**Kick-off: stand-on electric cargo trike with a lockable parcel cabinet**

A campus parcel service wants to replace its hand trolleys. A courier will ride the trike between buildings, take it indoors and make rounds of many short stops. The service's own small workshop will maintain it with hand tools and cycle spares. We plan 50 a year.

**Work**
- Carries 80 kg of parcels in at least 200 litres, plus an 80 kg standing rider.
- Top speed is 6 km/h. Rated drive power is 500 W, at 48 V to suit the service's chargers.
- Runs 20 km on a charge, and climbs a 200 m ramp of 10% fully laden.

**Fit**
- Passes an 850 mm doorway and fits a lift car 1,400 mm deep.
- Turns right round in a 3.5 m yard.
- The cabinet roof is at most 1,200 mm high, so the rider sees over it.
- Hand controls are stock cycle parts for a 22.2 mm bar.
- Empty mass is under 100 kg.

**Safety and strength**
- Stops if the rider steps off or power fails, and stays put on the ramp.
- Doesn't tip in its tightest turn at full speed, nor when parked laden on a 10° side slope.
- The handlebar takes a 400 N push or pull; the steering takes 80 N m against its stops.
- Lives outdoors in rain and road spray.

**Handling**
- One person can swap the battery, or push a dead trike.
- Two people can take the empty cabinet off for washing. None of this may need tools.

**Making**
The aim is a build cost of €6,000 each. The maker is a small frame and sheet-metal shop. There is no money for injection moulds or extrusion dies, and its deburring tumbler takes nothing longer than 300 mm.

The designer's answer:

## What the round asks of it

My working estimate is 75 kg empty. I use 85 kg for the loads, so a laden trike with its rider weighs 245 kg. Bumps treble the static load.

- **Ramp, 10%:** 245 × 9.81 × 0.10 = 240 N, plus about 24 N of rolling drag. On wheels of 127 mm radius that is 16.8 N m for each of two driven wheels.
- **Rear wheel:** about 770 N, since the rider stands almost over the axle.
- **Handlebar:** 400 N, up to 1,249 mm above the ground.

## Where cabinet, rider and wheels go

The rider stands behind the cabinet, on a deck 174 mm high. The main choices are these:

| Question | Chosen | Alternative, and why it loses |
|---|---|---|
| Front end | One steered wheel under the cabinet's nose | Two steered wheels tip less easily. At 40° each 254 × 76 tyre sweeps 254 sin 40° + 76 cos 40° = 221 mm of width, so the pair takes 442 mm and needs a second fork |
| Steering | Column behind the cabinet, with a drag link to the fork | A bar reaching back 540 mm from the fork swings its grips 540 sin 40° = 347 mm sideways |
| Drive | A motor in each rear hub | One motor and a live axle: the axle, 127 mm up, would run through the battery's space, 81 to 131 mm up |
| Cabinet skin | Flat sheet on a tube skeleton, edged with stock angle | A moulded shell needs a large mould, which 50 a year can't pay for |
| Cabinet fixing | Mushroom feet in keyholes, and two latches | Bolts need a tool at every wash |

## Frame

Two 25.4 × 38.1 × 2 mm tubes run from inside the nose to behind the rear axle. The loaded cabinet weighs about 100 kg. Taken at mid-span between fork and rear axle and trebled, it gives 3,000 N × 760 mm / 4 = 570 N m. Two rails of about 1,800 mm³ each, at the 9 mm holes for the tray's nuts, see 158 MPa, and they are S355. Outriggers carry a sill on each side, on which the cabinet stands.

## Turning the hubs without gears

Each hub holds a 250 W direct-drive motor: 17 N m rated, 30 N m peak. There is no reducer to service. The 17 N m just covers the ramp, but the closed hub can't shed that heat for ever; I estimate 12 minutes. At 6 km/h the 200 m ramp takes two.

The tyre's middle lies 55 mm outside the dropout. A trebled load gives 2,310 N × 55 mm / 724 mm³ = 175 MPa in the flatted axle end, so the axle is 42CrMo4. Two 6005 bearings carry each wheel.

A spring-applied brake of 30 N m sits on each dropout and closes whenever its current is off. Its hand release latches, so one person can free both wheels and push.

## Steering from behind a cabinet

Equal 160 mm arms make the fork follow the column one to one. A pin under the head plate stops the fork's crown at 40° each way. That puts the turning centre about 0.88 m from the trike's middle. The farthest corner, on the sill's front cap, runs at √(1.25² + 0.81²) = 1.49 m.

The 400 N pull gives:

- 400 × (1,249 − 402) / 3,720 mm³ = 91 MPa in the aluminium post, at the end of its lower spigot;
- 400 × (1,249 − 307) / 2,650 mm³ = 142 MPa in the 30 mm steerer, of 42CrMo4.

The fork's stem turns in two taper roller bearings, which take thrust and tilting together. A 1,000 N drag at the road gives 1,000 × 276 / 2,650 = 104 MPa at its collar.

## Keeping three wheels down

Each controller holds its own wheel to 125 rpm, which is 6 km/h. With the outer wheel at that speed and full lock, the trike turns at 1.39 rad/s. Its centre of mass, about 0.93 m from the turning centre, then feels 1.39² × 0.93 = 1.8 m/s², or 0.18 g. I estimate that a laden trike lifts a wheel at 0.28 g with its heavy parcels low.

With an empty cabinet, the front wheel lifts at about 0.25 g. The motors' peak can give 60 / 0.127 / (165 × 9.81) = 0.29 g. So two anti-tip wheels stand 220 mm behind the axle and 45 mm clear of the road. They land after 12° and still clear a 20% change of slope.

## A cabinet that rolls 16 mm

The cabinet is lowered over four feet and rolled forward on two rollers until the feet's necks meet the ends of its keyholes. The heads hold it down. A swinging arm on each side drops over a pin and keeps it from rolling back. Between its bars the room is 202 litres above the shelf level and 32 behind the step, 234 in all.

## Pieces and how they are made

| Family | Material | Process |
|---|---|---|
| Rails, hoops, fork crown and legs, dropouts, skids | Steel S355 | Sawn, bent or laser cut, then welded |
| Fork stem, anti-tip axles | Steel S355 | Turned, then welded |
| Cross members, outriggers, head plate, fork arm | Steel S235 | Sawn or laser cut, then welded |
| Steerer, wheel axles | 42CrMo4 | Turned; flats milled on steerer and motor axles |
| Hub shells, post, bar stem | Aluminium 6061-T6 | Turned or bored |
| Sills, side arms | Aluminium 6061-T6, 4.76 mm | Laser cut |
| Deck, trays | Aluminium 5052-H32, 3.04 and 1.9 mm | Laser cut and bent |
| Skeleton, trims | Aluminium 6063-T6 | Sawn from stock tube and angle |
| Panels | Aluminium 5052-H32, 1.52 mm | Laser cut, powder coated |
| Floor, shelf, riser | Plywood, 9 mm | Routed |
| Nose, mudguards | ASA, 3.2 and 2.4 mm | Vacuum formed over plugs, with 3° of draft |
| Dash box, board hood | ASA | Printed |

Small plates that hands meet are tumbled. Sills and skids are too long for that, so they are chamfered; deck and trays are brushed.

The trims serve as drilling jigs for the welded skeleton. Most panel holes beneath them are 10 mm, which takes up welding error.

Tyres, brakes, levers, lamps, locks, battery, dock, controllers, stators and magnet rings are bought.

## Leads and stopping

Power runs from the pack through a 40 A fuse and a contactor to both controllers, on a tray under the cabinet. Motor leads pass through the hollow axles. The column's leads and the front brake hose rise through grommets in the toe boards and are tied to the post.

The stop button and the two foot mats each have two contacts. One channel drops the contactor, the other the controllers' enables; either closes both rear brakes.

## Assembly and service

Frame, column and fork come first, then battery and deck, rear wheels, the wired tray, nose and sills. The finished cabinet rolls on, and the handlebar follows; then the front brake is bled. Once its mudguard is off, a rear tyre comes off behind a screwed ring, with the motor still shut. The nose's top screws are reached through holes in the cabinet's shelf. Hand tools do these jobs, but hub motors, spring brakes and controllers aren't cycle spares; the service must be asked whether it will stock them.

## Check against the brief

- **Doorway and lift:** met; 763 mm over the side handles and 1,194 mm long.
- **Turning, roof, volume:** met; 2.98 m, 1,050 mm, 234 litres.
- **Parcels and rider, 80 kg each:** to be tested on a laden first article; rails and rear axles hold as worked above.
- **Speed, power, voltage:** met; 6 km/h, 2 × 250 W, 48 V.
- **Ramp:** to be tested. It needs 16.8 of the 17 N m rated, so slightly more rolling drag would pass the rating, though not the 30 N m peak. Hub heating is open too.
- **Holding on the ramp:** met, also when power fails; with its rider the laden trike needs 31 N m, and the brakes close without current and give 60.
- **Range:** to be tested. About 160 W on the flat from 960 Wh suggests 35 km.
- **Tipping in a turn:** not yet met, and to be tested. Both spring brakes closing at full lock count as about 0.26 g against 0.28, which is very little margin, and none with the weight high in the cabinet. The board's program must ease the speed to 0.1 g as the column's steering sensor sees the bar turn, which leaves 0.1 + 0.08 = 0.18 g; but a bar swung right over at 6 km/h, before the motors have slowed the trike, gives (1.67 / 0.88)² × 0.93 = 3.3 m/s², or 0.34 g, and tips it, so the column needs a damper, not in the model yet, that lets the bar turn no faster than they can slow the trike. Its size is to be worked out, and whether they can slow it in time is to be tested.
- **Side slope:** to be tested. I estimate 15° with parcels filling the cabinet, and less with its door open, so heavy ones go low.
- **400 N push or pull:** to be tested at the clamps and at the welds of the column's foot. Post and steerer hold as worked above, and the bar sees 400 × 278 / 590 = 188 MPa beside its stem, where 6061-T6 yields at 240.
- **80 N m on the stops:** the pin is met at 96 MPa of the 235 that its steel bears; the column's clamped joints rely on friction and are to be tested.
- **Mass:** to be weighed; I expect 75 to 85 kg.
- **Rain and spray:** to be tested; the dash switches and power units are sealed types.
- **Stopping when the rider steps off:** the circuit provides it; to be tested with the board's program, which is separate work.
- **Battery, cabinet, pushing:** met without tools; the empty cabinet weighs about 20 kg, and pushing the laden trike takes about 16 N on the flat. The 178 N up the ramp are to be tried. The battery needs its key, and the cabinet must be leaned a little forward as it is lifted past the brake levers.
- **22.2 mm controls:** met.
- **€6,000:** not costed; parts and shop hours must be added up before release. Stock sections, flat panels, forming plugs and cycle parts serve it.

The front disc brake is hydraulic because its line has so many bends. I estimate that a cable would bring two thirds of the pull through them when new, and under half with a worn liner. The rear brakes don't depend on it. But a dead trike pushed on the ramp has those latched off and only this one left, which must then hold 21 N m; a laden trial has to show it. A hose loses hardly any pull in bends; the workshop has to bleed it.

The model below still lacks the board's program and the column's damper, and it can't be released until it has both.

design.py (build123d, millimetres) builds the pieces and their assembly, and ends with product, the parts list, where each made piece names the folder of its shop programs. Part 1 of 5:

FILE: design.py
"""Stand-on electric cargo trike: a parcel cabinet over one steered front wheel, and a rider's deck between two hub motors."""

import math
from functools import cache

from build123d import *


X, Y, Z = Vector(1, 0, 0), Vector(0, 1, 0), Vector(0, 0, 1)  # to the rider's left, rearward, up; the door's face is y = 0
SIDES = (-1, 1)  # the rider's right, then the left
MIN, MAX = (Align.CENTER, Align.CENTER, Align.MIN), (Align.CENTER, Align.CENTER, Align.MAX)


def sin(degrees):
    return math.sin(math.radians(degrees))


def cos(degrees):
    return math.cos(math.radians(degrees))


def tan(degrees):
    return math.tan(math.radians(degrees))


# Stock sheet and plate, by gauge or inch
GA16, GA14, GA11, PLATE_316, PLATE_14, PLATE_516, PLATE_38, PLATE_12 = 1.52, 1.9, 3.04, 4.76, 6.35, 7.94, 9.53, 12.7
EDGE_BREAK = 0.3  # on cut edges that a hand meets: small plates are tumbled, long ones chamfered and bent sheet brushed

# Threads, ISO 261, and their clearance holes, ISO 273
PITCH = {3: 0.5, 4: 0.7, 5: 0.8, 6: 1, 8: 1.25, 10: 1.5, 12: 1.75, 20: 1.5, 30: 1.5}
TAP_DRILL = {3: 2.5, 4: 3.3, 5: 4.2, 6: 5, 8: 6.8, 10: 8.5}
CLEAR = {3: 3.2, 4: 4.5, 5: 5.5, 6: 6.6, 8: 9}
RIVET_HOLE, COATED_RIVET_HOLE, CLINCH_HOLE, STANDOFF_HOLE, WOOD_PILOT = 4.1, 4.3, 5.4, 4.2, 3.3
FLOAT_HOLE = 10  # in the panels, under the trims; the welded skeleton is drilled through the trims' holes
RIVET_NUT = {5: (7, 10, 1, 12), 6: (9, 13, 1.5, 14)}  # hole, head, head's height, body's length
NUT_HEAD = RIVET_NUT[6][2]
WASHER = {6: (6.4, 12, 1.6), 8: (8.4, 16, 1.6), 10: (10.5, 20, 2), 12: (13, 24, 2.5), 20: (21, 37, 3)}  # ISO 7089
WIDE_WASHER, THICK_WASHER = (6.4, 18, 1.6), (6.4, 17, 3)  # ISO 7093 and DIN 7349, M6
BIG_BORE, BIG_RING, BIG_OD, BIG_W = 25, 32, 47, 12  # bearing 6005, in the hub motors
SMALL_BORE, SMALL_RING, SMALL_OD, SMALL_W = 15, 21.4, 35, 11  # bearing 6202, in the front hub
STEER_BORE, STEER_OD, COLUMN_RING, COLUMN_W = 30, 55, 38.2, 13  # bearing 6006, in the column
TAPER_W, CUP_W, TAPER_RACE, TAPER_ANGLE = 17, 13, 44.1, 16  # taper roller bearing 32006, of the same diameters, on the fork
BIG_SEAT, SMALL_SEAT, STEER_SEAT = BIG_OD - 0.02, SMALL_OD - 0.02, STEER_OD - 0.02  # N7, with retaining compound; the ball bearings are sealed and have C3 play
MOTOR_JOURNAL, STEER_JOURNAL, JOURNAL_FILLET = BIG_BORE - 0.02, STEER_BORE - 0.02, 0.8  # g6
CRUSH_D, CRUSH_WALL, CRUSH_HOLE = 9.525, 1.5, 9.8  # a sleeve that keeps an M6 bolt from crushing a tube, and its hole in the near wall
SLEEVE_PROUD = 0.5
SHAFT_END, SHAFT_FLATS, FLATS_HOLE = 20, 17, (20.2, 17.15)  # M20 x 1.5 with two flats, on motor axles and steerer

# Axes
WHEEL_R, TYRE_W = 127, 76
FRONT_Y, REAR_Y, TRACK = 80, 820, 626
TRAIL, COLUMN_Y, STEER = 20, 600, 40
HEAD_Y = FRONT_Y - TRAIL
DOOR_SWING = 110
TOP_RPM = 125

# Frame of welded steel tube
TUBE_W, TUBE_H, TUBE_WALL, TUBE_R = 25.4, 38.1, 2, 3
RAIL_X, RAIL_TOP, RAIL_FRONT, RAIL_REAR = 195, 133, -5, 975
RAIL_LOW = RAIL_TOP - TUBE_H
CROSS_YS, CROSS_L = (299.5, REAR_Y - 45, REAR_Y + 45), 497
HEAD_MEMBER_Y, HEAD_MEMBER_W = 665, 50.8  # the wide cross member that carries the column
DECK_YS = (HEAD_MEMBER_Y, *CROSS_YS[1:])
CROSS_TOP = RAIL_TOP + TUBE_H
OUTRIGGER_YS, OUTRIGGER_TOP, OUTRIGGER_END = (222, 405, 610), 125, 355
OUTRIGGER_ROOT = RAIL_X + TUBE_W / 2
HOOP_D, HOOP_WALL, HOOP_R, HOOP_OFFSET = 25.4, 3, 76, 48
DROPOUT_W, DROPOUT_LOW, DROPOUT_TOP = 130, 85, 222
GUARD_X = CROSS_L / 2 + PLATE_38
GUSSET_H, GUSSET_LEG = 112, 12

# Skids that guard the pack and carry the anti-tip wheels, which meet the road when the trike has reared 12 degrees, and so clear the foot of a 20% ramp
SKID_FRONT, SKID_LOW, SKID_RAMP, SKID_BOSS = 715, 62, 50, 16
TIP_D, TIP_W, TIP_HUB, TIP_BORE, TIP_SEAT, TIP_BOSS, TIP_RIM, TIP_WALL, TIP_RIBS = 100, 32, 40, 12, 20, 30, 79, 3.8, 6  # the wheel as sold
TIP_Y, TIP_CLEAR = 1040, 45
TIP_Z, TIP_COLLAR, TIP_PLAY = TIP_CLEAR + TIP_D / 2, (18, 3), 0.35
TIP_AXLE_L = TIP_COLLAR[1] + TIP_HUB + 2 * TIP_PLAY

# Fork and its head
CROWN_Z, CROWN_HALF, CROWN_FRONT, LEG_W = 260, 73, 30, 40
STOP_D, STOP_HOLE, STOP_REACH = 15.875, 16, 64
HEAD_PLATE_W, HEAD_PLATE_FRONT, HEAD_PLATE_REAR = 120, 72, STOP_REACH + 20
CROWN_REAR = STOP_REACH * cos(STEER) - STOP_D / 2
CROWN_TOP = CROWN_Z + PLATE_12
STEM_COLLAR, STEM_SPIGOT, DUST_T, STEM_NUT = (50, 3), 9, 1, (45, 7)  # diameters and heights
HOUSING_Z = CROWN_TOP + STEM_COLLAR[1]
HOUSING_D, HOUSING_H, HOUSING_FLANGE, HOUSING_FLANGE_H, HOUSING_PCD, HOUSING_ANGLE, SEAT_SHOULDER = 68, 47, 100, 10, 84, 35, 48
HOUSING_SCREWS = (HOUSING_PCD * cos(HOUSING_ANGLE), HOUSING_PCD * sin(HOUSING_ANGLE))
CUP_DEEP = DUST_T + TAPER_W
HEAD_PLATE_Z = HOUSING_Z + HOUSING_FLANGE_H
STOP_L = HEAD_PLATE_Z + PLATE_14 - CROWN_Z
HOOP_Z = HEAD_PLATE_Z + PLATE_14 + HOOP_D / 2
STEM_L = STEM_COLLAR[1] + HOUSING_H + STEM_NUT[1] + 1.5
STEM_PLAIN, STEM_CENTRE = STEM_COLLAR[1] + HOUSING_H - 5.5, 4
BEARER_X, BEARER_L, NOSE_SCREW_YS = 95, 108, (HEAD_Y + 4, HEAD_Y + 38)
BEARER_Z = HOOP_Z + HOOP_D / 2

# Steering column and drag link
HEAD_TUBE_D, HEAD_TUBE_BORE, HEAD_TUBE_Z, HEAD_TUBE_L, SEAT_MOUTH = 63.5, 50.8, 134, 180, 56
RING_H, ARM_R, LINK_D = GA11, 160, 15.875
ARM_RAKE = 8  # both arms point so far rearward, which keeps the link 15 from the tyre at full right lock
ARM_TIP = (X * ARM_R).rotate(Axis.Z, ARM_RAKE)
ARM_TOP = HEAD_TUBE_Z - RING_H
BALL_W, LINK_OFF, LINK_IN = 14, 33, 15  # a rod end's ball, from its centre to the link, and its thread in the link
LINK_Z = ARM_TOP - PLATE_38 - BALL_W / 2
FORK_ARM_Z = LINK_Z - BALL_W / 2 - PLATE_38
LINK_L = COLUMN_Y - HEAD_Y - 2 * LINK_OFF
STEERER_END, STEERER_DRAW, STEERER_HOLLOW, STEERER_SPACER, COLLAR_D, COLLAR_H, RACE_D = 26, 0.5, (25, 65), (30.18, 38.1), 44, 6, 37.5
POST_D, POST_WALL, POST_BORE, POST_TOP, SLIT_W, SLIT_L = 44.45, 3.17, 38.6, 1165, 4, 55
SPIGOT_D, SPIGOT_L = POST_BORE - 0.05, 80
POST_Z = HEAD_TUBE_Z + HEAD_TUBE_L + COLLAR_H
CLAMP_D, CLAMP_H, CLAMP_EAR, CLAMP_REACH, CLAMP_SCREW_Y, CLAMP_SCREW_ZS = 56, 40, 25, 42, 34, (10, 30)
CLAMP_ZS, CLAMP_PLAY = (POST_Z + 2, POST_TOP - 2 - CLAMP_H), 0.075

# Steering sensor under the steerer's end, on a bracket that hangs from a flat on the head tube
SENSOR_D, SENSOR_H, SENSOR_PITCH, SENSOR_MAGNET, SENSOR_GAP = 28, 6.5, 44, (14, 4), 2
SENSOR_Z = ARM_TOP - STEERER_END - SENSOR_MAGNET[1] - SENSOR_GAP - SENSOR_H
BRACKET_H, BRACKET_FOOT, BRACKET_T, BRACKET_W, BRACKET_TURN = 101.6, 76.2, 6.35, 25, 215
FLAT_R, FLAT_L, BRACKET_SCREW_ZS = 31, 55, (21, 43)  # from the head tube's axis and its lower end

# Handlebar, 22.2 at the levers, ISO 4210 size
BAR_D, BAR_WALL, BAR_Z, BAR_RISE, BAR_MIDDLE, BAR_R, BAR_ARM = 22.225, 2, 1197, 11, 54, 100, 262
STEM_D, STEM_GAP, SADDLE_PLAY, CAP_H, CAP_SCREWS = 50, 0.5, 0.05, 17, (20, 34)
LEVER_AT, LEVER_TILT, LEVER_PIVOT, LEVER_NIPPLE, LEVER_TIP, LEVER_PULL, PERCH_NOSE = 138, 35, (2, 21), 25, (95, 56), 32, -30
SWITCH_AT, THROTTLE_AT, THROTTLE_TURN = 79, 103, 40
DASH_W, DASH_H, DASH_DEEP, DASH_WALL, DASH_FLOOR, DASH_SADDLE, DASH_Z, DASH_PITCH = 160, 110, 58, 3, 8, 4, 935, 80
DASH_Y = COLUMN_Y + POST_D / 2 - DASH_SADDLE
DASH_SCREWS, PORT_PITCH, PORT_Z, GLAND_D = (DASH_W - 14, DASH_H - 14), 23, 18, 12
PORTS = {name: (k - 2.5) * PORT_PITCH for k, name in enumerate(("horn", "lever", "throttle", "key", "loom", "motor lever"))}  # glands in the box's underside
STRIP, STRIP_Y, TIE_ZS, LOOM_D, HOSE_D = (120, 18, 14, 132), -14, (500, 740), 6.5, 5
STOP_X, GAUGE_X, REVERSE_X, DASH_ROW = -46, 0, 40, (DASH_FLOOR + DASH_DEEP) / 2  # a row on top of the box
KEY_AT, DASH_DRAIN = (DASH_W / 2, 12, 41), (4, 60, 48)  # the key switch lies in the right wall; a drain's diameter and place
GASKET_T, BACK_NUT_H = 1, 5  # every switch is drawn down on a gasket by its nut
SWITCH_HOLE, GAUGE_D, GAUGE_L, REVERSE_D, REVERSE_L = 22.3, 30, 24, 20, 20  # IEC 60947-5-1 hole for the stop button
KEY_SWITCH_L, TAB_PITCH = 30, 8

# Wheels: split rims for 10 x 3 tyres on a 6 inch seat
RIM_D, RIM_HALF, FLANGE_D, FLANGE_T = 152.4, 25, 176, 4
RIM_OUT = RIM_HALF + FLANGE_T
WEB_T, RIM_BORE, RIM_PCD, WINDOW_D, WINDOW_PCD = 4, 145, 64, 24, 110
HUB_HALF, HUB_PILOT, HUB_FLANGE, HUB_FLANGE_T, HUB_D, HUB_BORE = 46, 44, 76, 10, 54, 30
DISC_D, DISC_T, DISC_PCD = 140, 2, 44  # six-bolt international standard
CALIPER_R, CALIPER_ANGLE, CALIPER_INLET, CALIPER_HOSE = 62, 50, 38, 14
IS_NEAR, IS_FAR, IS_SPREAD, IS_OFFSET = 39.9, 78.1, 35.2, 15.3  # IS mount for a 140 disc: holes from the axle and 51 apart, face from the disc's seat
CALIPER_HOLES = [(r * cos(CALIPER_ANGLE + turn), r * sin(CALIPER_ANGLE + turn)) for r, turn in ((IS_NEAR, 0), (IS_FAR, IS_SPREAD))]
CALIPER_AT = (CALIPER_R * cos(CALIPER_ANGLE), CALIPER_R * sin(CALIPER_ANGLE))
FORK_HALF = HUB_HALF + IS_OFFSET
FORK_OUT = FORK_HALF + PLATE_14
AXLE_HALF, SPACER_D, SPACER_BORES = FORK_OUT + 20, 21, (31.75, 15.5)

# Hub motor, along its axle from the tyre's middle outward
ROTOR_D, ROTOR_IRON, ROTOR_BORE, ROTOR_FROM, ROTOR_TO, MAGNETS = 134, 124, 118, -17, 19, 20
ROTOR_SEAT = ROTOR_D + 0.06  # leaves a gap for the adhesive
STATOR_D, STATOR_FROM, STATOR_TO, STATOR_BORE, STATOR_HUB, TEETH = 117, -15, 17, 30, 1, 18
TOOTH_W, TOOTH_TIP, SLOT_MOUTH, YOKE_D, YOKE_BORE = 9, 2.5, 2.5, 72, 62
COIL_RS, COIL_GAP, END_TURNS = (37, 54.5), 0.4, 3.5  # a coil's foot and top, the gap to its neighbour, and how far it stands out of the stack
THERMISTOR, THERMISTOR_R, THERMISTOR_TURN = (8, 4, 1.2), 50, 220  # on the end turns of a coil beside the Hall board
CAVITY_FROM, CAVITY_TO, BOSS_D, BOSS_OUT, COVER_PCD, RIM_PILOT = -21, 23, 68, 41, 143, 134
SEAL_D, SEAL_W, KEY_W, KEY_H, KEY_L, KEY_SUNK, CLIP_GROOVE, CLIP_T = 40, 7, 8, 7, 14, 4, 28.6, 1.5
DROPOUT_FACE, AXLE_COLLAR_D, AXLE_COLLAR_H, AXLE_COLLAR_FLOOR = GUARD_X - TRACK / 2, 44, 13, 4
AXLE_SHOULDER = DROPOUT_FACE + AXLE_COLLAR_FLOOR
AXLE_END, AXLE_BORE, LEAD_SLOT = DROPOUT_FACE - 24, 10, (-9.5, 19, 8)  # the slot's middle, length and width
KEY_Z, AXLE_DRILLED, MOTOR_LEAD = (STATOR_HUB + STATOR_TO) / 2, -5, 7

# Spring-applied brake on each dropout; a square on the hub cover drives its disc
BRAKE_D, BRAKE_BORE, BRAKE_W, BRAKE_PCD, BRAKE_SUNK = 132, 72, 23.5, 120, 6
LINING_D, LINING_Z, LINING_T, DRIVE_SQUARE, DRIVE_L = 108, 16, 5, 56, 10
RELEASE_Z, RELEASE_T, RELEASE_W, RELEASE_RING, RELEASE_L, RELEASE_KNOB = 2, 4, 12, 92, 145, (20, 25)  # its hand release reaches out behind the tyre
RELEASE_SWING, RELEASE_TURNS = 15, (90, 30)  # pushed down, it latches the brake off; where it leaves the right and the left brake

# Cabinet
CAB_HALF, CAB_FRONT, CAB_BACK, CAB_TOP, STEP_Z, NOTCH_Y = 345, 22, 550, 1050, 345, 143
TRIM, TRIM_WALL = 25.4, 1.5
PANEL, PANEL_GAP = GA16, 0.5
BAR, BAR_T, STEP_Y = 25.4, 1.5, 220  # skeleton of square tube
SILL_TOP = OUTRIGGER_TOP + PLATE_316
CAB_LOW = SILL_TOP + PLATE_516
SK_LOW, SK_STEP, SK_TOP = CAB_LOW + TRIM_WALL, STEP_Z + TRIM_WALL, CAB_TOP - TRIM_WALL - PANEL  # the skeleton's outer faces
FLOOR_BAR_Z = SK_LOW + BAR
SK_HALF, SK_FRONT, SK_BACK = CAB_HALF - TRIM_WALL - PANEL, CAB_FRONT + TRIM_WALL, CAB_BACK - TRIM_WALL - PANEL
POST_X, INSIDE_HALF = SK_HALF - BAR / 2, SK_HALF - BAR
FRONT_POST_Y, STEP_POST_Y, REAR_POST_Y = SK_FRONT + BAR / 2, STEP_Y + BAR / 2, SK_BACK - BAR / 2
MOUNT_YS = (STEP_POST_Y + BAR, REAR_POST_Y - BAR)
PLY, PLY_PLAY, PLY_SCREW_X, ACCESS_D, KEY_HOLE = 9, 0.6, 280, 17, 12
FLOOR_FRONT, FLOOR_REAR = STEP_Y + BAR + PLY_PLAY, SK_BACK - BAR - PLY_PLAY
FLOOR_Z, SHELF_Z, SHELF_FRONT, RISER_LOW = FLOOR_BAR_Z + BAR, SK_STEP + BAR, SK_FRONT + 2, 140
DOOR_MID = (STEP_Z + CAB_TOP) / 2
HINGE_RIVET_Y, HINGE_RIVET_ZS = 33, (DOOR_MID - 320, DOOR_MID, DOOR_MID + 320)
POST_RIVET_ZS = (*HINGE_RIVET_ZS, 520)  # the fixed leaf has one more
LOCK_RIVET_ZS = tuple(2 * DOOR_MID - z for z in POST_RIVET_ZS)  # the same trim, turned over
REAR_RIVET_ZS = tuple((CAB_LOW + CAB_TOP) / 2 + k * 390 for k in (-1, 0, 1))
STEP_RAIL_AT = ((SK_FRONT + BAR + STEP_Y) / 2, SK_STEP + BAR / 2)
STEP_RIVETS = ((58, STEP_RAIL_AT[1]), STEP_RAIL_AT)
CORNER_RIVET = (184, SK_LOW + BAR / 2)  # through trim and panel alone
FOOT_RIVETS = tuple(((STEP_POST_Y + REAR_POST_Y) / 2 + k * 32, SK_LOW + BAR / 2) for k in SIDES)
HANDLE_Y, HANDLE_Z, HANDLE_PITCH, HANDLE_L, HANDLE_W, HANDLE_H = 279, 726, 93.5, 110, 24, 38

# The cabinet is set down over four mushroom feet on the sills, and rolled forward until their necks end the keyholes in its foot rails
FOOT_YS, FOOT_D, FOOT_NECK, FOOT_HEAD, FOOT_HEAD_H, FOOT_PLAY, FOOT_THREAD = (280, 503), 24, 10, 18, 6, 0.2, 11
FOOT_H, FOOT_RAIL_T, FOOT_FLOAT = SK_LOW - SILL_TOP, 3.17, 9  # the feet float in the sills, and are tightened with the cabinet latched on them
KEYHOLE_D, KEYHOLE_W, KEYHOLE_SPARE = 19, 11, 4  # the wide end is oblong, by what the welded frame may be out
CAB_ROLL = CROSS_YS[0] - TUBE_W / 2 - MOUNT_YS[0] - BAR / 2  # rolled back against the cross member, it lifts off
KEYHOLE_L = CAB_ROLL - (KEYHOLE_W - FOOT_NECK) / 2
FOOT_NOTCH, FOOT_NOTCH_L, FOOT_NOTCH_R = FOOT_D + 2, FOOT_D + CAB_ROLL + 2 * KEYHOLE_SPARE, 9  # in the foot trims

# Door
DOOR_T, HINGE_T, HINGE_LEAF, HINGE_KNUCKLE, HINGE_PIN, HINGE_L, KNUCKLES = 19.05, 1.2, 20, 5.4, 3, 690, 23
HINGE_AT = Vector(-CAB_HALF - HINGE_KNUCKLE / 2, (DOOR_T + CAB_FRONT) / 2, DOOR_MID)
LOCK_X, LOCK_Z = 278, 852
LOCK_HOLE, LOCK_GRIP = (19.2, 16.2), 24.2  # for a 19 mm cam lock or key switch: diameter and flats
STRIKER, STRIKER_T, STRIKER_L, STRIKER_PITCH, STRIKER_RIVET_Y = 19.05, 3, 60, 40, 35
STRIKER_Y = TRIM_WALL + LOCK_GRIP - 0.2 - STRIKER_T
SEAL_INSET, SEAL_WIDE, SEAL_THICK = 7, 10, 4.5
STAY_W, STAY_T, STAY_PIN, STAY_SHOULDER, WAVE_T, BLOCK_T, BLOCK_W = 14, GA11, 6, 7, 0.5, 14.287, 38.1
BLOCK_H = PANEL + BAR + RIVET_NUT[5][2]
STAY_ON_DOOR = Vector(-200, (TRIM_WALL + PANEL + DOOR_T - TRIM_WALL) / 2, CAB_TOP - TRIM_WALL - BLOCK_H)
STAY_ON_BAR = Vector(-120, FRONT_POST_Y, STAY_ON_DOOR.Z)
STAY_SHUT = (STAY_ON_BAR - STAY_ON_DOOR).length
STAY_OPEN = (STAY_ON_BAR - HINGE_AT - (STAY_ON_DOOR - HINGE_AT).rotate(Axis.Z, -DOOR_SWING)).length

# Sills, rollers and their arms
SILL_IN, SILL_OUT, SILL_FRONT, SILL_REAR, SILL_BOLT_X, DRAIN_X, DRAIN_YS = 299, 372, 28, 632, 315, 367, (70, 128)
SILL_BAR_W, SILL_BAR_H, SILL_BAR_L, SILL_BAR_Y, SILL_BAR_FEET, SILL_BAR_SCREWS = 15.875, 12.7, 96, 92, 72, 40
CAP_W, CAP_WALL, CAP_LEG, CAP_UNDER, CAP_HIGH, CAP_X = 26, 16, 16, 12, 22, 357
ROLLER_Y, ROLLER_Z, ROLLER_D, ROLLER_W, ROLLER_TYRE, ROLLER_X = 422, FLOOR_BAR_Z + BAR / 2, 95.25, 12, 4, 355
SLEEVE_D, SLEEVE_BORE, SLEEVE_COLLAR, BUSH_D, ROLLER_HOLE, PIVOT_D, PIVOT_HOLE, WAVE_GAP = 20, 8.2, 25, 23, 13, 12, 12.2, 0.7
SIDE_ARM_X, SIDE_ARM_H, SIDE_ARM_TIP, SIDE_ARM_RAKE = 362, 42, 342, 34
TIP_PAD_L, TIP_PAD_H, TIP_PAD_R = 38, 5, 4  # the arm's nose, which is pressed down onto the sill to unlatch it
LATCH_LIFT = 22.9  # until that nose meets the sill
CATCH_D, CATCH_L, CATCH_HOLE, CATCH_PLAY = 10, 10, 8.4, 0.4  # the arm's tail drops over a pin on the frame
LUG, LUG_T, LUG_L, LUG_PIN, LUG_PIN_X = 63.5, 4.76, 38, (3, 10), 345
LUG_X = SIDE_ARM_X + (PLATE_316 - CATCH_L) / 2
PLUG, PLUG_L = 22.225, 25

# Nose; its heights count from its lower edge
NOSE_Z, NOSE_H, NOSE_BACK, NOSE_HALF = 110, 231, 141, 348
NOSE_WALL, NOSE_DRAFT = 3.2, 3
BOW_R, BOW_AHEAD, NOSE_SHOULDER, SHOULDER_R, NOSE_EDGE_R = 820, 96, 11, 120, 16
BAND_RISE, BAND_HALF, BAND_SLOPE, BAND_BLEND = 8, 53, 30, 18
LAMP_X, LAMP_Z, LAMP_D, LAMP_H, LAMP_STUD = 203, 110, 62, 11, 20
DISH_DEEP, DISH_FLOOR, DISH_SLOPE, DISH_BLEND = 16, 65, 50, 7
BOW_CENTRE, SPLAY = Vector(0, BOW_R - BOW_AHEAD, LAMP_Z), math.degrees(math.asin(LAMP_X / BOW_R))

# Mudguards
GUARD_L, GUARD_H, GUARD_W, GUARD_EDGE_R, GUARD_Z, GUARD_DRAFT = 336, 124, 120, 30, 166, 3
GUARD_WALL, GUARD_BOLT_Z, GUARD_BOLT_PITCH = 2.4, 208, 80
GUARD_STRIP, GUARD_NOTCH = (19.05, 6.35, 110), BRAKE_D / 2 + 3

# Deck and battery
DECK_HALF, DECK_FRONT, DECK_REAR, DECK_LIP, DECK_APRON, APRON_HALF, DECK_BOLT_X = 247, 647, 990, 20, 41, 230, 228
DECK_TOP = CROSS_TOP + GA11
TOE_IN, TOE_OUT, TOE_H, TOE_FRONT = 48, 236, 53, 570  # a toe board for each foot, whose top runs forward over the steering arm and the leads
TOE_TOP, GROMMET_XS, GROMMET_Y = CROSS_TOP + TOE_H, (-98, 164), COLUMN_Y - 4
GROMMET_HOLE, GROMMET_BORE, GROMMET_D, GROMMET_LIP, GROMMET_L = 20, 17, 24, 2, 8
APRON_Z, TAIL_LAMP_X, TAIL_LAMP_STUD = 150, 190, 10
MAT_W, MAT_L, MAT_T, MAT_X, MAT_Y, MAT_LEAD_Y, MAT_HOLE = 160, 250, 8, 130, 777, 705, 12  # one for each foot, centred just ahead of the rear axle
PACK_W, PACK_L, PACK_H = 280, 220, 50
PACK_REAR = DECK_REAR - LOCK_GRIP - 2 - 0.3
PACK_FRONT = PACK_REAR - PACK_L
CRADLE_TOP, CRADLE_HALF, CRADLE_EAR, CRADLE_SCREW_X, CRADLE_WALL_W = RAIL_TOP - NUT_HEAD, 143.5, 172, 160, 110
PACK_GAP, PAD = 1.6, (200, 10, 2)  # felt pads press on the pack's top and flanks
PACK_Z = RAIL_TOP - PACK_GAP - PACK_H
DOCK_W, DOCK_T, DOCK_H, DOCK_PITCH, DOCK_PLUG = 90, 12, 30, 74, (44, 18, 14)
DOCK_Y, DOCK_Z = PACK_FRONT - DOCK_T, PACK_Z + 24
RAIL_TIES = [*((-1, y, 1) for y in (150, 335, 480, 705, 835)), *((s, REAR_Y - 27, s) for s in SIDES), *((1, y, 1) for y in (266, 500))]  # the rail, the place on it, and the side of the leads

# Belly tray and what it carries
TRAY_HALF, TRAY_FRONT, TRAY_REAR, TRAY_SCREW_YS, TRAY_LIP = 207, 268, 632, (285, 450, 615), (-166, 92, 66)  # the lip's ends and height
TRAY_NOTCH = (88, 70)  # round the steering sensor's bracket
TRAY_Z = RAIL_LOW - NUT_HEAD
EAR_T, SOCKET_Z, SOCKET_L, STUD_D, STUD_H, LUG_Z = 3, 13, 6, 8, 8, 5
BOARD_AT, BOARD_L, BOARD_W, BOARD_T, BOARD_HOLES, STANDOFF_L = (-82, 313), 150, 70, 1.6, (140, 60), 8
BOARD_Z = TRAY_Z - GA14 + STANDOFF_L
PLUG_Z = BOARD_Z + BOARD_T + 3.5
BOARD_PLUGS = {  # along its rear edge, JST VH for the supply, PH for the coil and XH for the rest: x, poles and the lead's diameter
    "lamps": (-61, 2, 3.5), "tail": (-52.5, 2, 3.5), "right": (-40, 5, 4), "mat": (-25, 4, 3.5), "column": (-2.5, 11, LOOM_D),
    "left": (21, 5, 4), "steer": (34.5, 3, 3.5), "coil": (44.5, 2, 4), "supply": (52.5, 2, 4), "horn": (61.5, 2, 4)}
HOOD_L, HOOD_W, HOOD_H, HOOD_WALL, HOOD_PITCH, HOOD_AT = BOARD_L + 10, BOARD_W + 24, 28, 2, BOARD_L + 24, (BOARD_AT[0], BOARD_AT[1] + 7)
COMB_L, COMB_H, COMB_T, COMB_LAP = HOOD_L - 14, HOOD_H - HOOD_WALL, 4, 6
UNIT_Y, POLES, BRAKE_SOCKET = 480, 14, -24  # the row of the heavy units, and half the distance between two terminals
CONTROLLER, CONTROLLER_ATS, MINUS_Y = (110, 62, 32, 124), ((-140, UNIT_Y), (-62, UNIT_Y)), 44  # length, width, height, screws apart
CONTACTOR, CONTACTOR_AT = (44, 40, 32, 58), (2, UNIT_Y)
FUSE, FUSE_AT = (56, 24, 18, 70), (72, UNIT_Y)
HORN, HORN_AT = (38, 38, 22, 52), (32, HOOD_AT[1])
CONVERTER, CONVERTER_AT = (58, 40, 22, 72), (72, HOOD_AT[1])
UNIT_SCREWS = [
    *((HOOD_AT[0] + s * HOOD_PITCH / 2, HOOD_AT[1]) for s in SIDES),
    *((x, y + s * unit[3] / 2) for (x, y), unit in (*((c, CONTROLLER) for c in CONTROLLER_ATS), (CONVERTER_AT, CONVERTER), (CONTACTOR_AT, CONTACTOR), (FUSE_AT, FUSE), (HORN_AT, HORN)) for s in SIDES),
]
BOARD_SCREWS = [(BOARD_AT[0] + s * BOARD_HOLES[0] / 2, BOARD_AT[1] + t * BOARD_HOLES[1] / 2) for s in SIDES for t in SIDES]


# Features that many pieces share


def at(x, y, z, up=Z, across=None):
    """A place whose own z points along up."""
    return Plane((x, y, z), x_dir=across, z_dir=up).location


def along_x(x, y, z):
    return at(x, y, z, X, Y)


def along_y(x, y, z):
    return at(x, y, z, Y, -X)


def drill(point, along, d, depth):
    """A round hole in the piece that is being built."""
    with Locations(Plane(point, z_dir=along)):
        Cylinder(d / 2, depth, align=MIN, mode=Mode.SUBTRACT)


def blind_tap(point, along, size, depth):
    """A blind thread, drilled three pitches deeper."""
    drilled, r = depth + 3 * PITCH[size], TAP_DRILL[size] / 2
    drill(point, along, size, depth)
    drill(point, along, 2 * r, drilled)
    with Locations(Plane(point, z_dir=along).offset(drilled)):
        Cone(r, 0, r / tan(59), align=MIN, mode=Mode.SUBTRACT)


def turned(*corners):
    """Half the section of a turned piece, from its corners: diameter, z, and a chamfer where it has one; a negative size is a fillet."""
    with BuildSketch(Plane.XZ) as section:
        Polygon(*[(d / 2, z) for d, z, *_ in corners], align=None)
        for d, z, size in (c for c in corners if len(c) == 3):
            (chamfer if size > 0 else fillet)(section.vertices().sort_by_distance((d / 2, z, 0))[0], abs(size))
    return section.sketch


def flange(root, out, up, width, t, height):
    """A flange bent square, at a radius of one thickness, off the sheet's edge at root; height counts from the outer face."""
    with BuildPart() as bent:
        with BuildSketch(Plane(root, x_dir=out, z_dir=out.cross(up))):
            with Locations((0, 2 * t)):
                Circle(2 * t)
                Circle(t, mode=Mode.SUBTRACT)
            Rectangle(2 * t, 2 * t, align=Align.MIN, mode=Mode.INTERSECT)
            with Locations((t, 2 * t)):
                Rectangle(t, height - 2 * t, align=Align.MIN)
        extrude(amount=width / 2, both=True)
    return bent.part


def steel_tube(length, width=TUBE_W):
    with BuildPart() as tube:
        with BuildSketch():
            RectangleRounded(width, TUBE_H, TUBE_R)
            RectangleRounded(width - 2 * TUBE_WALL, TUBE_H - 2 * TUBE_WALL, TUBE_R - TUBE_WALL, mode=Mode.SUBTRACT)
        extrude(amount=length)
    return tube.part


def square_tube(length, wall):
    """Aluminium tube for the skeleton, with its middle at the origin."""
    with BuildPart() as tube:
        with BuildSketch():
            Rectangle(BAR, BAR)
            Rectangle(BAR - 2 * wall, BAR - 2 * wall, mode=Mode.SUBTRACT)
        extrude(amount=length / 2, both=True)
    return tube.part


def angle_section(leg, wall):
    with BuildSketch() as section:
        Rectangle(leg, wall, align=Align.MIN)
        Rectangle(wall, leg, align=Align.MIN)
    return section.sketch


def mitred(section, length, start, end):
    """A section from z = 0 to length; each end is sawn at two angles, toward x and toward y."""
    with BuildPart() as bar:
        extrude(Pos(0, 0, -40) * section, amount=length + 80, dir=Z)
        split(bisect_by=Plane((0, 0, 0), z_dir=(-tan(start[0]), -tan(start[1]), 1)))
        split(bisect_by=Plane((0, 0, length), z_dir=(tan(end[0]), tan(end[1]), -1)))
    return bar.part


def ring(bore, outside, height):
    with BuildPart() as part:
        with BuildSketch():
            Circle(outside / 2)
            Circle(bore / 2, mode=Mode.SUBTRACT)
        extrude(amount=height)
    return part.part


def flatted(d, flats):
    """A circle with two flats that face y."""
    with BuildSketch() as section:
        Circle(d / 2)
        Rectangle(d, flats, mode=Mode.INTERSECT)
    return section.sketch


def mill_flats(z0, z1):
    """The two flats of a shaft's end; they face x."""
    with Locations(*[(s * (SHAFT_FLATS + 6) / 2, 0, z0) for s in SIDES]):
        Box(6, SHAFT_END, z1 - z0, align=MIN, mode=Mode.SUBTRACT)


# Frame


def make_rail():
    with BuildPart() as rail:
        add(steel_tube(RAIL_REAR - RAIL_FRONT))
        for y in TRAY_SCREW_YS:
            drill((0, -TUBE_H / 2, y - RAIL_FRONT), Y, RIVET_NUT[6][0], TUBE_WALL)
    return rail.part


def deck_member(width):
    """A tube across the frame, with the holes for two of the deck's bolts."""
    with BuildPart() as member:
        add(steel_tube(CROSS_L, width))
        for s in SIDES:
            drill((0, TUBE_H / 2, CROSS_L / 2 + s * DECK_BOLT_X), -Y, CLEAR[6], TUBE_WALL)
            drill((0, -TUBE_H / 2, CROSS_L / 2 + s * DECK_BOLT_X), Y, CRUSH_HOLE, TUBE_WALL)
    return member.part


def make_cross_member():
    with BuildPart() as member:
        add(deck_member(TUBE_W))
        for s in SIDES:
            drill((0, -TUBE_H / 2, CROSS_L / 2 + s * CRADLE_SCREW_X), Y, RIVET_NUT[6][0], TUBE_WALL)
    return member.part


def make_head_member():
    return deck_member(HEAD_MEMBER_W)


def make_outrigger():
    """It lies flat, with its x upward; the mitre keeps its end under the sill."""
    length = OUTRIGGER_END - OUTRIGGER_ROOT
    with BuildPart() as outrigger:
        add(steel_tube(length))
        split(bisect_by=Plane((TUBE_W / 2, 0, length), z_dir=(1, 0, -1)))
        drill((TUBE_W / 2, 0, SILL_BOLT_X - OUTRIGGER_ROOT), -X, CLEAR[6], TUBE_WALL)
        drill((-TUBE_W / 2, 0, SILL_BOLT_X - OUTRIGGER_ROOT), X, CRUSH_HOLE, TUBE_WALL)
    return outrigger.part


def crush_sleeve(inside):
    """It stands on the inside of a tube's far wall, and just proud of the near one."""
    return ring(CRUSH_D - 2 * CRUSH_WALL, CRUSH_D, inside + SLEEVE_PROUD)


def make_deck_sleeve():
    return crush_sleeve(TUBE_H - TUBE_WALL)


def make_sill_sleeve():
    return crush_sleeve(TUBE_W - TUBE_WALL)


def make_hoop():
    high = HOOP_Z - RAIL_TOP
    with BuildPart() as hoop:
        with BuildLine(Plane.XZ) as path:
            FilletPolyline((-RAIL_X, 0), (-RAIL_X, high), (RAIL_X, high), (RAIL_X, 0), radius=HOOP_R)
        with BuildSketch():
            with Locations((-RAIL_X, 0)):
                Circle(HOOP_D / 2)
                Circle(HOOP_D / 2 - HOOP_WALL, mode=Mode.SUBTRACT)
        sweep(path=path.line)
    return hoop.part


def make_head_plate():
    """One jig drills the holes for the housing and for the stop pin, which sets the lock."""
    with BuildPart() as plate:
        with BuildSketch():
            with Locations((0, (HEAD_PLATE_REAR - HEAD_PLATE_FRONT) / 2)):
                RectangleRounded(HEAD_PLATE_W, HEAD_PLATE_FRONT + HEAD_PLATE_REAR, 10)
            Circle(HOUSING_D / 2 + 0.2, mode=Mode.SUBTRACT)
            with GridLocations(*HOUSING_SCREWS, 2, 2):
                Circle(CLEAR[8] / 2, mode=Mode.SUBTRACT)
        extrude(amount=PLATE_14)
        drill((0, STOP_REACH, 0), Z, STOP_HOLE, PLATE_14)
    return plate.part


def make_stop_pin():
    with BuildPart() as pin:
        Cylinder(STOP_D / 2, STOP_L, align=MIN)
    return pin.part


def nose_roof(y):
    """The height of the nose's top face above the ground."""
    return NOSE_Z + NOSE_H - (NOSE_BACK - y) * tan(NOSE_DRAFT)


ROOF_UP = Vector(0, -sin(NOSE_DRAFT), cos(NOSE_DRAFT))
BEARER_SCREWS = [Vector(y - HEAD_Y, nose_roof(y) - BEARER_Z, 0) - Vector(ROOF_UP.Y, ROOF_UP.Z, 0) * NOSE_WALL for y in NOSE_SCREW_YS]


def make_nose_bearer():
    """It lies across both hoops; its top follows the nose's draft."""
    first = BEARER_SCREWS[0]
    with BuildPart() as bearer:
        with BuildSketch():
            Polygon((-BEARER_L / 2, 0), (BEARER_L / 2, 0), *[(u, first.Y + (u - first.X) * tan(NOSE_DRAFT)) for u in (BEARER_L / 2, -BEARER_L / 2)], align=None)
        extrude(amount=PLATE_12)
        for point in BEARER_SCREWS:
            drill(point + Z * PLATE_12 / 2, (-ROOF_UP.Y, -ROOF_UP.Z, 0), 6, 25)
    return bearer.part


def make_dropout():
    """Drawn about the axle, whose flats lie in a closed hole."""
    low, top, half = DROPOUT_LOW - WHEEL_R, DROPOUT_TOP - WHEEL_R, DROPOUT_W / 2
    shoulder, crest = CROSS_TOP - WHEEL_R, GUARD_BOLT_PITCH / 2 + 12
    with BuildPart() as plate:
        with BuildSketch() as outline:
            Polygon((-half, low), (half, low), (half, shoulder), (crest, top), (-crest, top), (-half, shoulder), align=None)
            fillet(outline.vertices(), 10)
            add(flatted(*FLATS_HOLE), rotation=90, mode=Mode.SUBTRACT)
            with Locations(*[(s * GUARD_BOLT_PITCH / 2, GUARD_BOLT_Z - WHEEL_R) for s in SIDES]):
                Circle(CLEAR[6] / 2, mode=Mode.SUBTRACT)
        extrude(amount=PLATE_38)
        with PolarLocations(BRAKE_PCD / 2, 3, 90):
            Hole(5 / 2)
    return plate.part


def make_skid():
    """Drawn about the anti-tip wheel's axle. It stands on edge under a rail, and the cable ties pass through its notches."""
    front, top, low = SKID_FRONT - TIP_Y, RAIL_LOW - TIP_Z, SKID_LOW - TIP_Z
    with BuildPart() as skid:
        with BuildSketch() as outline:
            Polygon((front, top), (front, top - 6), (front + SKID_RAMP, low), (-SKID_RAMP, low), (SKID_BOSS, -SKID_BOSS), (SKID_BOSS, SKID_BOSS), (-SKID_BOSS, SKID_BOSS), (RAIL_REAR - TIP_Y, top), align=None)
            fillet(outline.vertices().filter_by_position(Axis.X, -SKID_BOSS - 1, SKID_BOSS + 1), 12)
            Circle(TIP_BORE / 2 + 0.15, mode=Mode.SUBTRACT)
            with Locations(*[(y - TIP_Y, top) for side, y, _ in RAIL_TIES if side < 0 and y > SKID_FRONT]):
                RectangleRounded(10, 8, 2, mode=Mode.SUBTRACT)
        extrude(amount=PLATE_14)
    return skid.part


def make_tip_axle():
    """Drawn from the skid's inner face, into which it is welded."""
    (collar, step), journal = TIP_COLLAR, TIP_BORE - 0.15
    with BuildPart() as axle:
        revolve(turned((0, -PLATE_14), (TIP_BORE, -PLATE_14, 1), (TIP_BORE, 0), (collar, 0), (collar, step, 0.3), (journal, step), (journal, TIP_AXLE_L, 0.5), (0, TIP_AXLE_L)), Axis.Z)
        blind_tap((0, 0, TIP_AXLE_L), -Z, 6, 12)
    return axle.part


def head_tube_blank(seat, deep):
    d, top = HEAD_TUBE_D, HEAD_TUBE_L
    with BuildPart() as tube:
        revolve(turned((d, 0, 1), (d, top, 1), (seat, top, (SEAT_MOUTH - seat) / 2), (seat, top - deep), (HEAD_TUBE_BORE, top - deep),
                       (HEAD_TUBE_BORE, deep), (seat, deep), (seat, 0, (SEAT_MOUTH - seat) / 2)), Axis.Z)
    return tube.part


def make_head_tube():
    """Its bearing seats, their shoulders and the sensor bracket's flat are cut once the frame is welded."""
    with BuildPart() as tube:
        add(head_tube_blank(STEER_SEAT, COLUMN_W))
        with Locations((FLAT_R, 0, 0)):
            Box(BRACKET_T, BRACKET_W, FLAT_L, align=(Align.MIN, Align.CENTER, Align.MIN), mode=Mode.SUBTRACT)
        for z in BRACKET_SCREW_ZS:
            drill((0, 0, z), X, 5, FLAT_R)
    return tube.part


def make_sensor_bracket():
    """An unequal angle with its foot on x: the sensor's gap is set by the head tube alone."""
    with BuildPart() as bracket:
        with BuildSketch():
            Rectangle(BRACKET_FOOT, BRACKET_T, align=Align.MIN)
            Rectangle(BRACKET_T, BRACKET_H, align=Align.MIN)
        extrude(amount=BRACKET_W / 2, both=True)
        for z in BRACKET_SCREW_ZS:
            drill((0, HEAD_TUBE_Z + z - SENSOR_Z + BRACKET_T, 0), X, CLEAR[5], BRACKET_T)
        for s in SIDES:
            drill((FLAT_R + BRACKET_T + s * SENSOR_PITCH / 2, 0, 0), Y, 4, BRACKET_T)
    return bracket.part


def make_gusset():
    """From the head tube's flank down over three sides of the head member, whose top is the origin's height."""
    front, low = HEAD_MEMBER_Y - HEAD_MEMBER_W / 2 - COLUMN_Y, TUBE_R - TUBE_H
    rear = front + HEAD_MEMBER_W + 0.3
    with BuildPart() as gusset:
        with BuildSketch():
            Polygon((0, 0), (front - GUSSET_LEG, low), (front, low), (front, 0), (rear, 0), (rear, low), (rear + GUSSET_LEG, low), (rear + GUSSET_LEG, GUSSET_LEG), (16, GUSSET_H), (0, GUSSET_H), align=None)
        extrude(amount=PLATE_316)
    return gusset.part


# Fork and front wheel


def make_fork_crown():
    with BuildPart() as crown:
        with BuildSketch():
            with Locations((0, (CROWN_REAR - CROWN_FRONT) / 2)):
                RectangleRounded(2 * CROWN_HALF, CROWN_FRONT + CROWN_REAR, 4)
            Circle(STEER_BORE / 2 + 0.15, mode=Mode.SUBTRACT)
        extrude(amount=PLATE_12)
    return crown.part


def make_fork_leg():
    """Drawn about the axle. Both legs have the holes of the IS mount; the left one carries the caliper."""
    low, top = FORK_ARM_Z - WHEEL_R - 5, CROWN_Z - WHEEL_R
    with BuildPart() as leg:
        with BuildSketch() as outline:
            Polygon((-LEG_W, low), (4, low), (20, -10), (35, 22), (35, 33), (20, 44), (20, top), (-LEG_W, top), align=None)
            fillet(outline.vertices().filter_by_position(Axis.Y, low + 1, top - 1), 8)
            Circle(SMALL_BORE / 2 + 0.1, mode=Mode.SUBTRACT)
            with Locations(*CALIPER_HOLES):
                Circle(CLEAR[6] / 2, mode=Mode.SUBTRACT)
        extrude(amount=PLATE_14)
    return leg.part


def make_fork_arm():
    with BuildPart() as arm:
        with BuildSketch() as outline:
            Polygon((FORK_OUT, -17), (ARM_TIP.X + 13, ARM_TIP.Y - 10), (ARM_TIP.X + 13, ARM_TIP.Y + 15), (FORK_OUT, 17), align=None)
            fillet(outline.vertices().group_by(Axis.X)[-1], 11)
        extrude(amount=PLATE_38)
        drill(ARM_TIP, Z, 10, PLATE_38)
    return arm.part


def stem_blank(stock):
    """The fork's stem from the crown's top, with so much stock on its journal and abutment, and a centre in each end."""
    (collar, seat), journal, centre = STEM_COLLAR, STEER_JOURNAL + 2 * stock, STEM_CENTRE / 2 / tan(30)
    step = [(journal, STEM_PLAIN), (STEER_JOURNAL, STEM_PLAIN + stock)] if stock else []
    with BuildPart() as stem:
        revolve(turned((0, centre - STEM_SPIGOT), (STEM_CENTRE, -STEM_SPIGOT), (STEER_BORE, -STEM_SPIGOT, 1), (STEER_BORE, 0), (collar, 0), (collar, seat + stock, 0.5 + stock),
                       (journal, seat + stock, -JOURNAL_FILLET), *step, (STEER_JOURNAL, STEM_L, 1), (STEM_CENTRE, STEM_L), (0, STEM_L - centre)), Axis.Z)
    return stem.part


def make_fork_stem():
    """It is welded from below only, in the crown's hole; its journal and abutment are ground afterwards."""
    return stem_blank(0)


def make_head_housing():
    top = HOUSING_H
    with BuildPart() as housing:
        revolve(turned((HOUSING_FLANGE, 0, 1), (HOUSING_FLANGE, HOUSING_FLANGE_H, 0.5), (HOUSING_D, HOUSING_FLANGE_H), (HOUSING_D, top, 1), (STEER_SEAT, top, 0.5), (STEER_SEAT, top - CUP_DEEP),
                       (SEAT_SHOULDER, top - CUP_DEEP), (SEAT_SHOULDER, CUP_DEEP), (STEER_SEAT, CUP_DEEP), (STEER_SEAT, 0, 0.5)), Axis.Z)
        with GridLocations(*HOUSING_SCREWS, 2, 2):
            Hole(8 / 2)
    return housing.part


def spacer(bore, outside, length):
    with BuildPart() as sleeve:
        revolve(turned((outside, 0, 0.3), (outside, length, 0.3), (bore, length, 0.3), (bore, 0)), Axis.Z)
    return sleeve.part


def make_head_spacer():
    """Faced to suit, so that the taper bearings have under 0.05 of end play with the nut tight."""
    return spacer(SPACER_BORES[0], RACE_D, HOUSING_H - 2 * CUP_DEEP)


def make_steerer_ring():
    return ring(STEER_BORE + 0.4, RACE_D, RING_H)


def make_hub_spacer():
    return spacer(SPACER_BORES[1], SPACER_D, 2 * (HUB_HALF - SMALL_W))

def make_wheel_spacer():
    return spacer(SPACER_BORES[1], SPACER_D, FORK_HALF - HUB_HALF)


def make_front_axle():
    body, plain = FORK_OUT - 1, SMALL_BORE - 0.02
    with BuildPart() as axle:
        revolve(turned((0, -AXLE_HALF), (12, -AXLE_HALF, 1.2), (12, -body), (plain, -body, 0.5), (plain, body, 0.5), (12, body), (12, AXLE_HALF, 1.2), (0, AXLE_HALF)), Axis.Z)
    return axle.part


def make_front_hub():
    seat, back, pilot = HUB_HALF - SMALL_W, -WEB_T - HUB_FLANGE_T, HUB_PILOT - 0.05
    with BuildPart() as hub:
        revolve(turned((HUB_D, -HUB_HALF, 0.5), (HUB_D, back), (HUB_FLANGE, back, 0.5), (HUB_FLANGE, -WEB_T, 0.5), (pilot, -WEB_T), (pilot, HUB_HALF, 1), (SMALL_SEAT, HUB_HALF, 0.5), (SMALL_SEAT, seat),
                       (HUB_BORE, seat), (HUB_BORE, -seat), (SMALL_SEAT, -seat), (SMALL_SEAT, -HUB_HALF, 0.5)), Axis.Z)
        for place in PolarLocations(RIM_PCD / 2, 6):
            drill(place.position - Z * WEB_T, -Z, 6, HUB_FLANGE_T)
        for place in PolarLocations(DISC_PCD / 2, 6):
            blind_tap(place.position - Z * HUB_HALF, Z, 5, 10)
    return hub.part


def make_rim_half():
    with BuildPart() as rim:
        revolve(turned((HUB_PILOT, 0, 0.5), (RIM_D, 0, 1), (RIM_D, RIM_HALF), (FLANGE_D, RIM_HALF, 1), (FLANGE_D, RIM_OUT, 1), (RIM_BORE, RIM_OUT, 1), (RIM_BORE, WEB_T), (HUB_PILOT, WEB_T, 0.5)), Axis.Z)
        with PolarLocations(RIM_PCD / 2, 6):
            Hole(CLEAR[6] / 2)
        with PolarLocations(WINDOW_PCD / 2, 6, 30):
            Hole(WINDOW_D / 2)
    return rim.part


# Steering column and handlebar


def make_steerer():
    """Drawn from the arm's top. Its shoulder stands back, so that the nut clamps arm, ring, inner rings and spacer against its collar."""
    collar = RING_H + HEAD_TUBE_L
    step, top = collar + COLLAR_H / 2, collar + COLLAR_H
    (hollow, deep), end = STEERER_HOLLOW, top + SPIGOT_L
    with BuildPart() as steerer:
        revolve(turned((0, -STEERER_END), (SHAFT_END, -STEERER_END, 1.2), (SHAFT_END, STEERER_DRAW), (STEER_JOURNAL, STEERER_DRAW, 0.5), (STEER_JOURNAL, collar, -JOURNAL_FILLET),
                       (RACE_D, collar, 0.3), (RACE_D, step), (COLLAR_D, step, 0.5), (COLLAR_D, top), (SPIGOT_D, top), (SPIGOT_D, end, 1), (hollow, end), (hollow, end - deep), (0, end - deep)), Axis.Z)
        mill_flats(-STEERER_END, STEERER_DRAW)
    return steerer.part


def make_steerer_spacer():
    (bore, outside), length = STEERER_SPACER, HEAD_TUBE_L - 2 * COLUMN_W
    with BuildPart() as sleeve:
        revolve(turned((outside, 0, 0.3), (outside, length, 0.3), (bore, length, 0.3), (bore, 0, 0.3)), Axis.Z)
    return sleeve.part


def make_column_arm():
    with BuildPart() as arm:
        with BuildSketch() as outline:
            Polygon((-22, -22), (ARM_R + 12, -11), (ARM_R + 12, 11), (-22, 22), align=None)
            fillet(outline.vertices().group_by(Axis.X)[-1], 10)
            fillet(outline.vertices().group_by(Axis.X)[0], 19)
            add(flatted(*FLATS_HOLE), rotation=90, mode=Mode.SUBTRACT)
        extrude(amount=PLATE_38)
        drill((ARM_R, 0, 0), Z, 10, PLATE_38)
    return arm.part


def make_drag_link():
    with BuildPart() as link:
        Cylinder(LINK_D / 2, LINK_L, align=MIN)
        blind_tap((0, 0, 0), Z, 10, LINK_IN + 6)
        blind_tap((0, 0, LINK_L), -Z, 10, LINK_IN + 6)
    return link.part


def make_post():
    """Both ends are bored for their spigots."""
    length, raw, bored = POST_TOP - POST_Z, POST_D - 2 * POST_WALL, SPIGOT_L + 2
    with BuildPart() as post:
        revolve(turned((POST_D, 0), (POST_D, length), (POST_BORE, length, 0.5), (POST_BORE, length - bored), (raw, length - bored - 1), (raw, bored + 1), (POST_BORE, bored), (POST_BORE, 0, 0.5)), Axis.Z)
        with BuildSketch(Plane.XZ):  # a slit at each end, for the clamps
            with Locations((0, 0), (0, length)):
                SlotOverall(2 * SLIT_L, SLIT_W, rotation=90)
        extrude(amount=-POST_D, mode=Mode.SUBTRACT)
        for s in SIDES:
            drill((0, POST_D / 2, DASH_Z + s * DASH_PITCH / 2 - POST_Z), -Y, RIVET_NUT[5][0], POST_D / 2)
    return post.part


def clamp_outline():
    with BuildSketch() as outline:
        Circle(CLAMP_D / 2)
        Rectangle(CLAMP_EAR, CLAMP_REACH, align=(Align.CENTER, Align.MIN))
        fillet(outline.vertices().group_by(Axis.Y)[-1], 2)
        fillet(outline.vertices().filter_by_position(Axis.Y, 1, CLAMP_D / 2), 9)
    return outline.sketch


def make_post_clamp():
    with BuildPart() as clamp:
        extrude(clamp_outline(), amount=CLAMP_H)
        Hole((POST_D + CLAMP_PLAY) / 2)
        Box(SLIT_W, CLAMP_REACH, CLAMP_H, align=(Align.CENTER, Align.MIN, Align.MIN), mode=Mode.SUBTRACT)
        for z in CLAMP_SCREW_ZS:
            drill((CLAMP_EAR / 2 + 1, CLAMP_SCREW_Y, z), -X, CLEAR[6], CLAMP_EAR / 2 + 1)
            drill((0, CLAMP_SCREW_Y, z), -X, 6, CLAMP_EAR)
    return clamp.part


def make_bar_stem():
    """Drawn from the post's top."""
    axis = BAR_Z - POST_TOP
    with BuildPart() as stem:
        revolve(turned((0, -SPIGOT_L), (SPIGOT_D, -SPIGOT_L, 1), (SPIGOT_D, 0), (POST_D + 1, 0), (STEM_D, 10), (STEM_D, axis - STEM_GAP, 0.5), (0, axis - STEM_GAP)), Axis.Z)
        drill((-STEM_D, 0, axis), X, BAR_D + SADDLE_PLAY, 2 * STEM_D)
        for place in GridLocations(*CAP_SCREWS, 2, 2):
            blind_tap(place.position + Z * (axis - STEM_GAP), -Z, 5, 12)
    return stem.part


def make_stem_cap():
    """Drawn from the bar's axis."""
    with BuildPart() as cap:
        revolve(turned((0, STEM_GAP), (STEM_D, STEM_GAP, 0.5), (STEM_D, CAP_H, 1), (0, CAP_H)), Axis.Z)
        drill((-STEM_D, 0, 0), X, BAR_D + SADDLE_PLAY, 2 * STEM_D)
        with GridLocations(*CAP_SCREWS, 2, 2):
            Hole(CLEAR[5] / 2)
    return cap.part


def on_bar(side, out):
    """A place on the bar, so far out from its bend: x runs outward along it, and y upward."""
    way = Vector(side * cos(BAR_RISE), 0, sin(BAR_RISE))
    bend_end = Vector(side * (BAR_MIDDLE / 2 + BAR_R * sin(BAR_RISE)), 0, BAR_R * (1 - cos(BAR_RISE)))
    return Plane(bend_end + way * out, x_dir=way, z_dir=-Y * side)


def make_handlebar():
    knee = BAR_MIDDLE / 2 + BAR_R * tan(BAR_RISE / 2)
    first, last = (on_bar(s, BAR_ARM) for s in SIDES)
    with BuildPart() as bar:
        with BuildLine() as path:
            FilletPolyline(first.origin, (-knee, 0, 0), (knee, 0, 0), last.origin, radius=BAR_R)
        with BuildSketch(Plane(first.origin, z_dir=first.x_dir)):
            Circle(BAR_D / 2)
            Circle(BAR_D / 2 - BAR_WALL, mode=Mode.SUBTRACT)
        sweep(path=path.line)
    return bar.part


def make_dash_box():
    """Its sealed switches face up or aside, clear of the rider's hips, and its glands and drains down."""
    with BuildPart() as box:
        with BuildSketch():
            RectangleRounded(DASH_W, DASH_H, 8)
        extrude(amount=DASH_DEEP)
        with BuildSketch(Plane.XY.offset(DASH_FLOOR)) as room:
            Rectangle(DASH_W - 2 * DASH_WALL, DASH_H - 2 * DASH_WALL)
            with GridLocations(DASH_W, DASH_H, 2, 2):  # bosses for the lid's screws
                Rectangle(23, 23, mode=Mode.SUBTRACT)
            fillet(room.vertices(), 2.5)
        extrude(amount=DASH_DEEP, mode=Mode.SUBTRACT)
        drill((0, -DASH_H / 2, DASH_SADDLE - POST_D / 2), Y, POST_D + 0.2, DASH_H)
        with Locations((0, 0, DASH_DEEP)), GridLocations(*DASH_SCREWS, 2, 2):
            Hole(2.3 / 2, 11)
        for s in SIDES:
            drill((0, s * DASH_PITCH / 2, 0), Z, CLEAR[5], DASH_FLOOR)
            drill((0, s * DASH_PITCH / 2, 0), Z, RIVET_NUT[5][1] + 1, DASH_SADDLE + RIVET_NUT[5][2])
            drill((s * STRIP[3] / 2, STRIP_Y, DASH_FLOOR), -Z, 2.3, DASH_FLOOR - 0.8)
            drill((s * DASH_DRAIN[1], -DASH_H / 2, DASH_DRAIN[2]), Y, DASH_DRAIN[0], DASH_WALL)
        for x in PORTS.values():
            drill((x, -DASH_H / 2, PORT_Z), Y, GLAND_D + 0.4, DASH_WALL)
        for x, d in ((STOP_X, SWITCH_HOLE), (GAUGE_X, GAUGE_D + 0.3), (REVERSE_X, REVERSE_D + 0.3)):
            drill((x, DASH_H / 2, DASH_ROW), -Y, d, DASH_WALL)
        with BuildSketch(Plane(KEY_AT, x_dir=Z, z_dir=-X)):
            add(flatted(*[size + 0.2 for size in LOCK_HOLE]))
        extrude(amount=DASH_WALL, mode=Mode.SUBTRACT)
    return box.part


def make_dash_lid():
    """It is bedded in silicone once all leads are on the terminal strip."""
    with BuildPart() as lid:
        with BuildSketch():
            RectangleRounded(DASH_W, DASH_H, 8)
            with GridLocations(*DASH_SCREWS, 2, 2):
                Circle(CLEAR[3] / 2, mode=Mode.SUBTRACT)
        extrude(amount=GA14)
    return lid.part


# Hub motors


def make_hub_shell():
    floor, pilot = CAVITY_TO + BIG_W, RIM_PILOT - 0.4
    with BuildPart() as shell:
        revolve(turned((0, BOSS_OUT), (BOSS_D - 12, BOSS_OUT, 1.5), (BOSS_D, RIM_OUT), (pilot, RIM_OUT, 0.5), (pilot, RIM_HALF), (RIM_D, RIM_HALF, 1), (RIM_D, -RIM_HALF, 0.5),
                       (ROTOR_SEAT, -RIM_HALF, 0.5), (ROTOR_SEAT, ROTOR_TO), (ROTOR_IRON + 2, ROTOR_TO), (ROTOR_BORE, CAVITY_TO), (BIG_SEAT, CAVITY_TO, 0.5), (BIG_SEAT, floor),
                       (SEAL_D, floor), (SEAL_D, floor + 2), (0, floor + 2)), Axis.Z)
        for place in PolarLocations(COVER_PCD / 2, 8):
            for s in SIDES:
                blind_tap(place.position + Z * s * RIM_HALF, Z * -s, 4, 10)
    return shell.part


def make_rim_ring():
    """The tyre's outer flange: it comes off, and the motor stays shut."""
    with BuildPart() as flange_ring:
        add(ring(RIM_PILOT, FLANGE_D, PLATE_316))
        with PolarLocations(COVER_PCD / 2, 8):
            Hole(CLEAR[4] / 2)
    return flange_ring.part
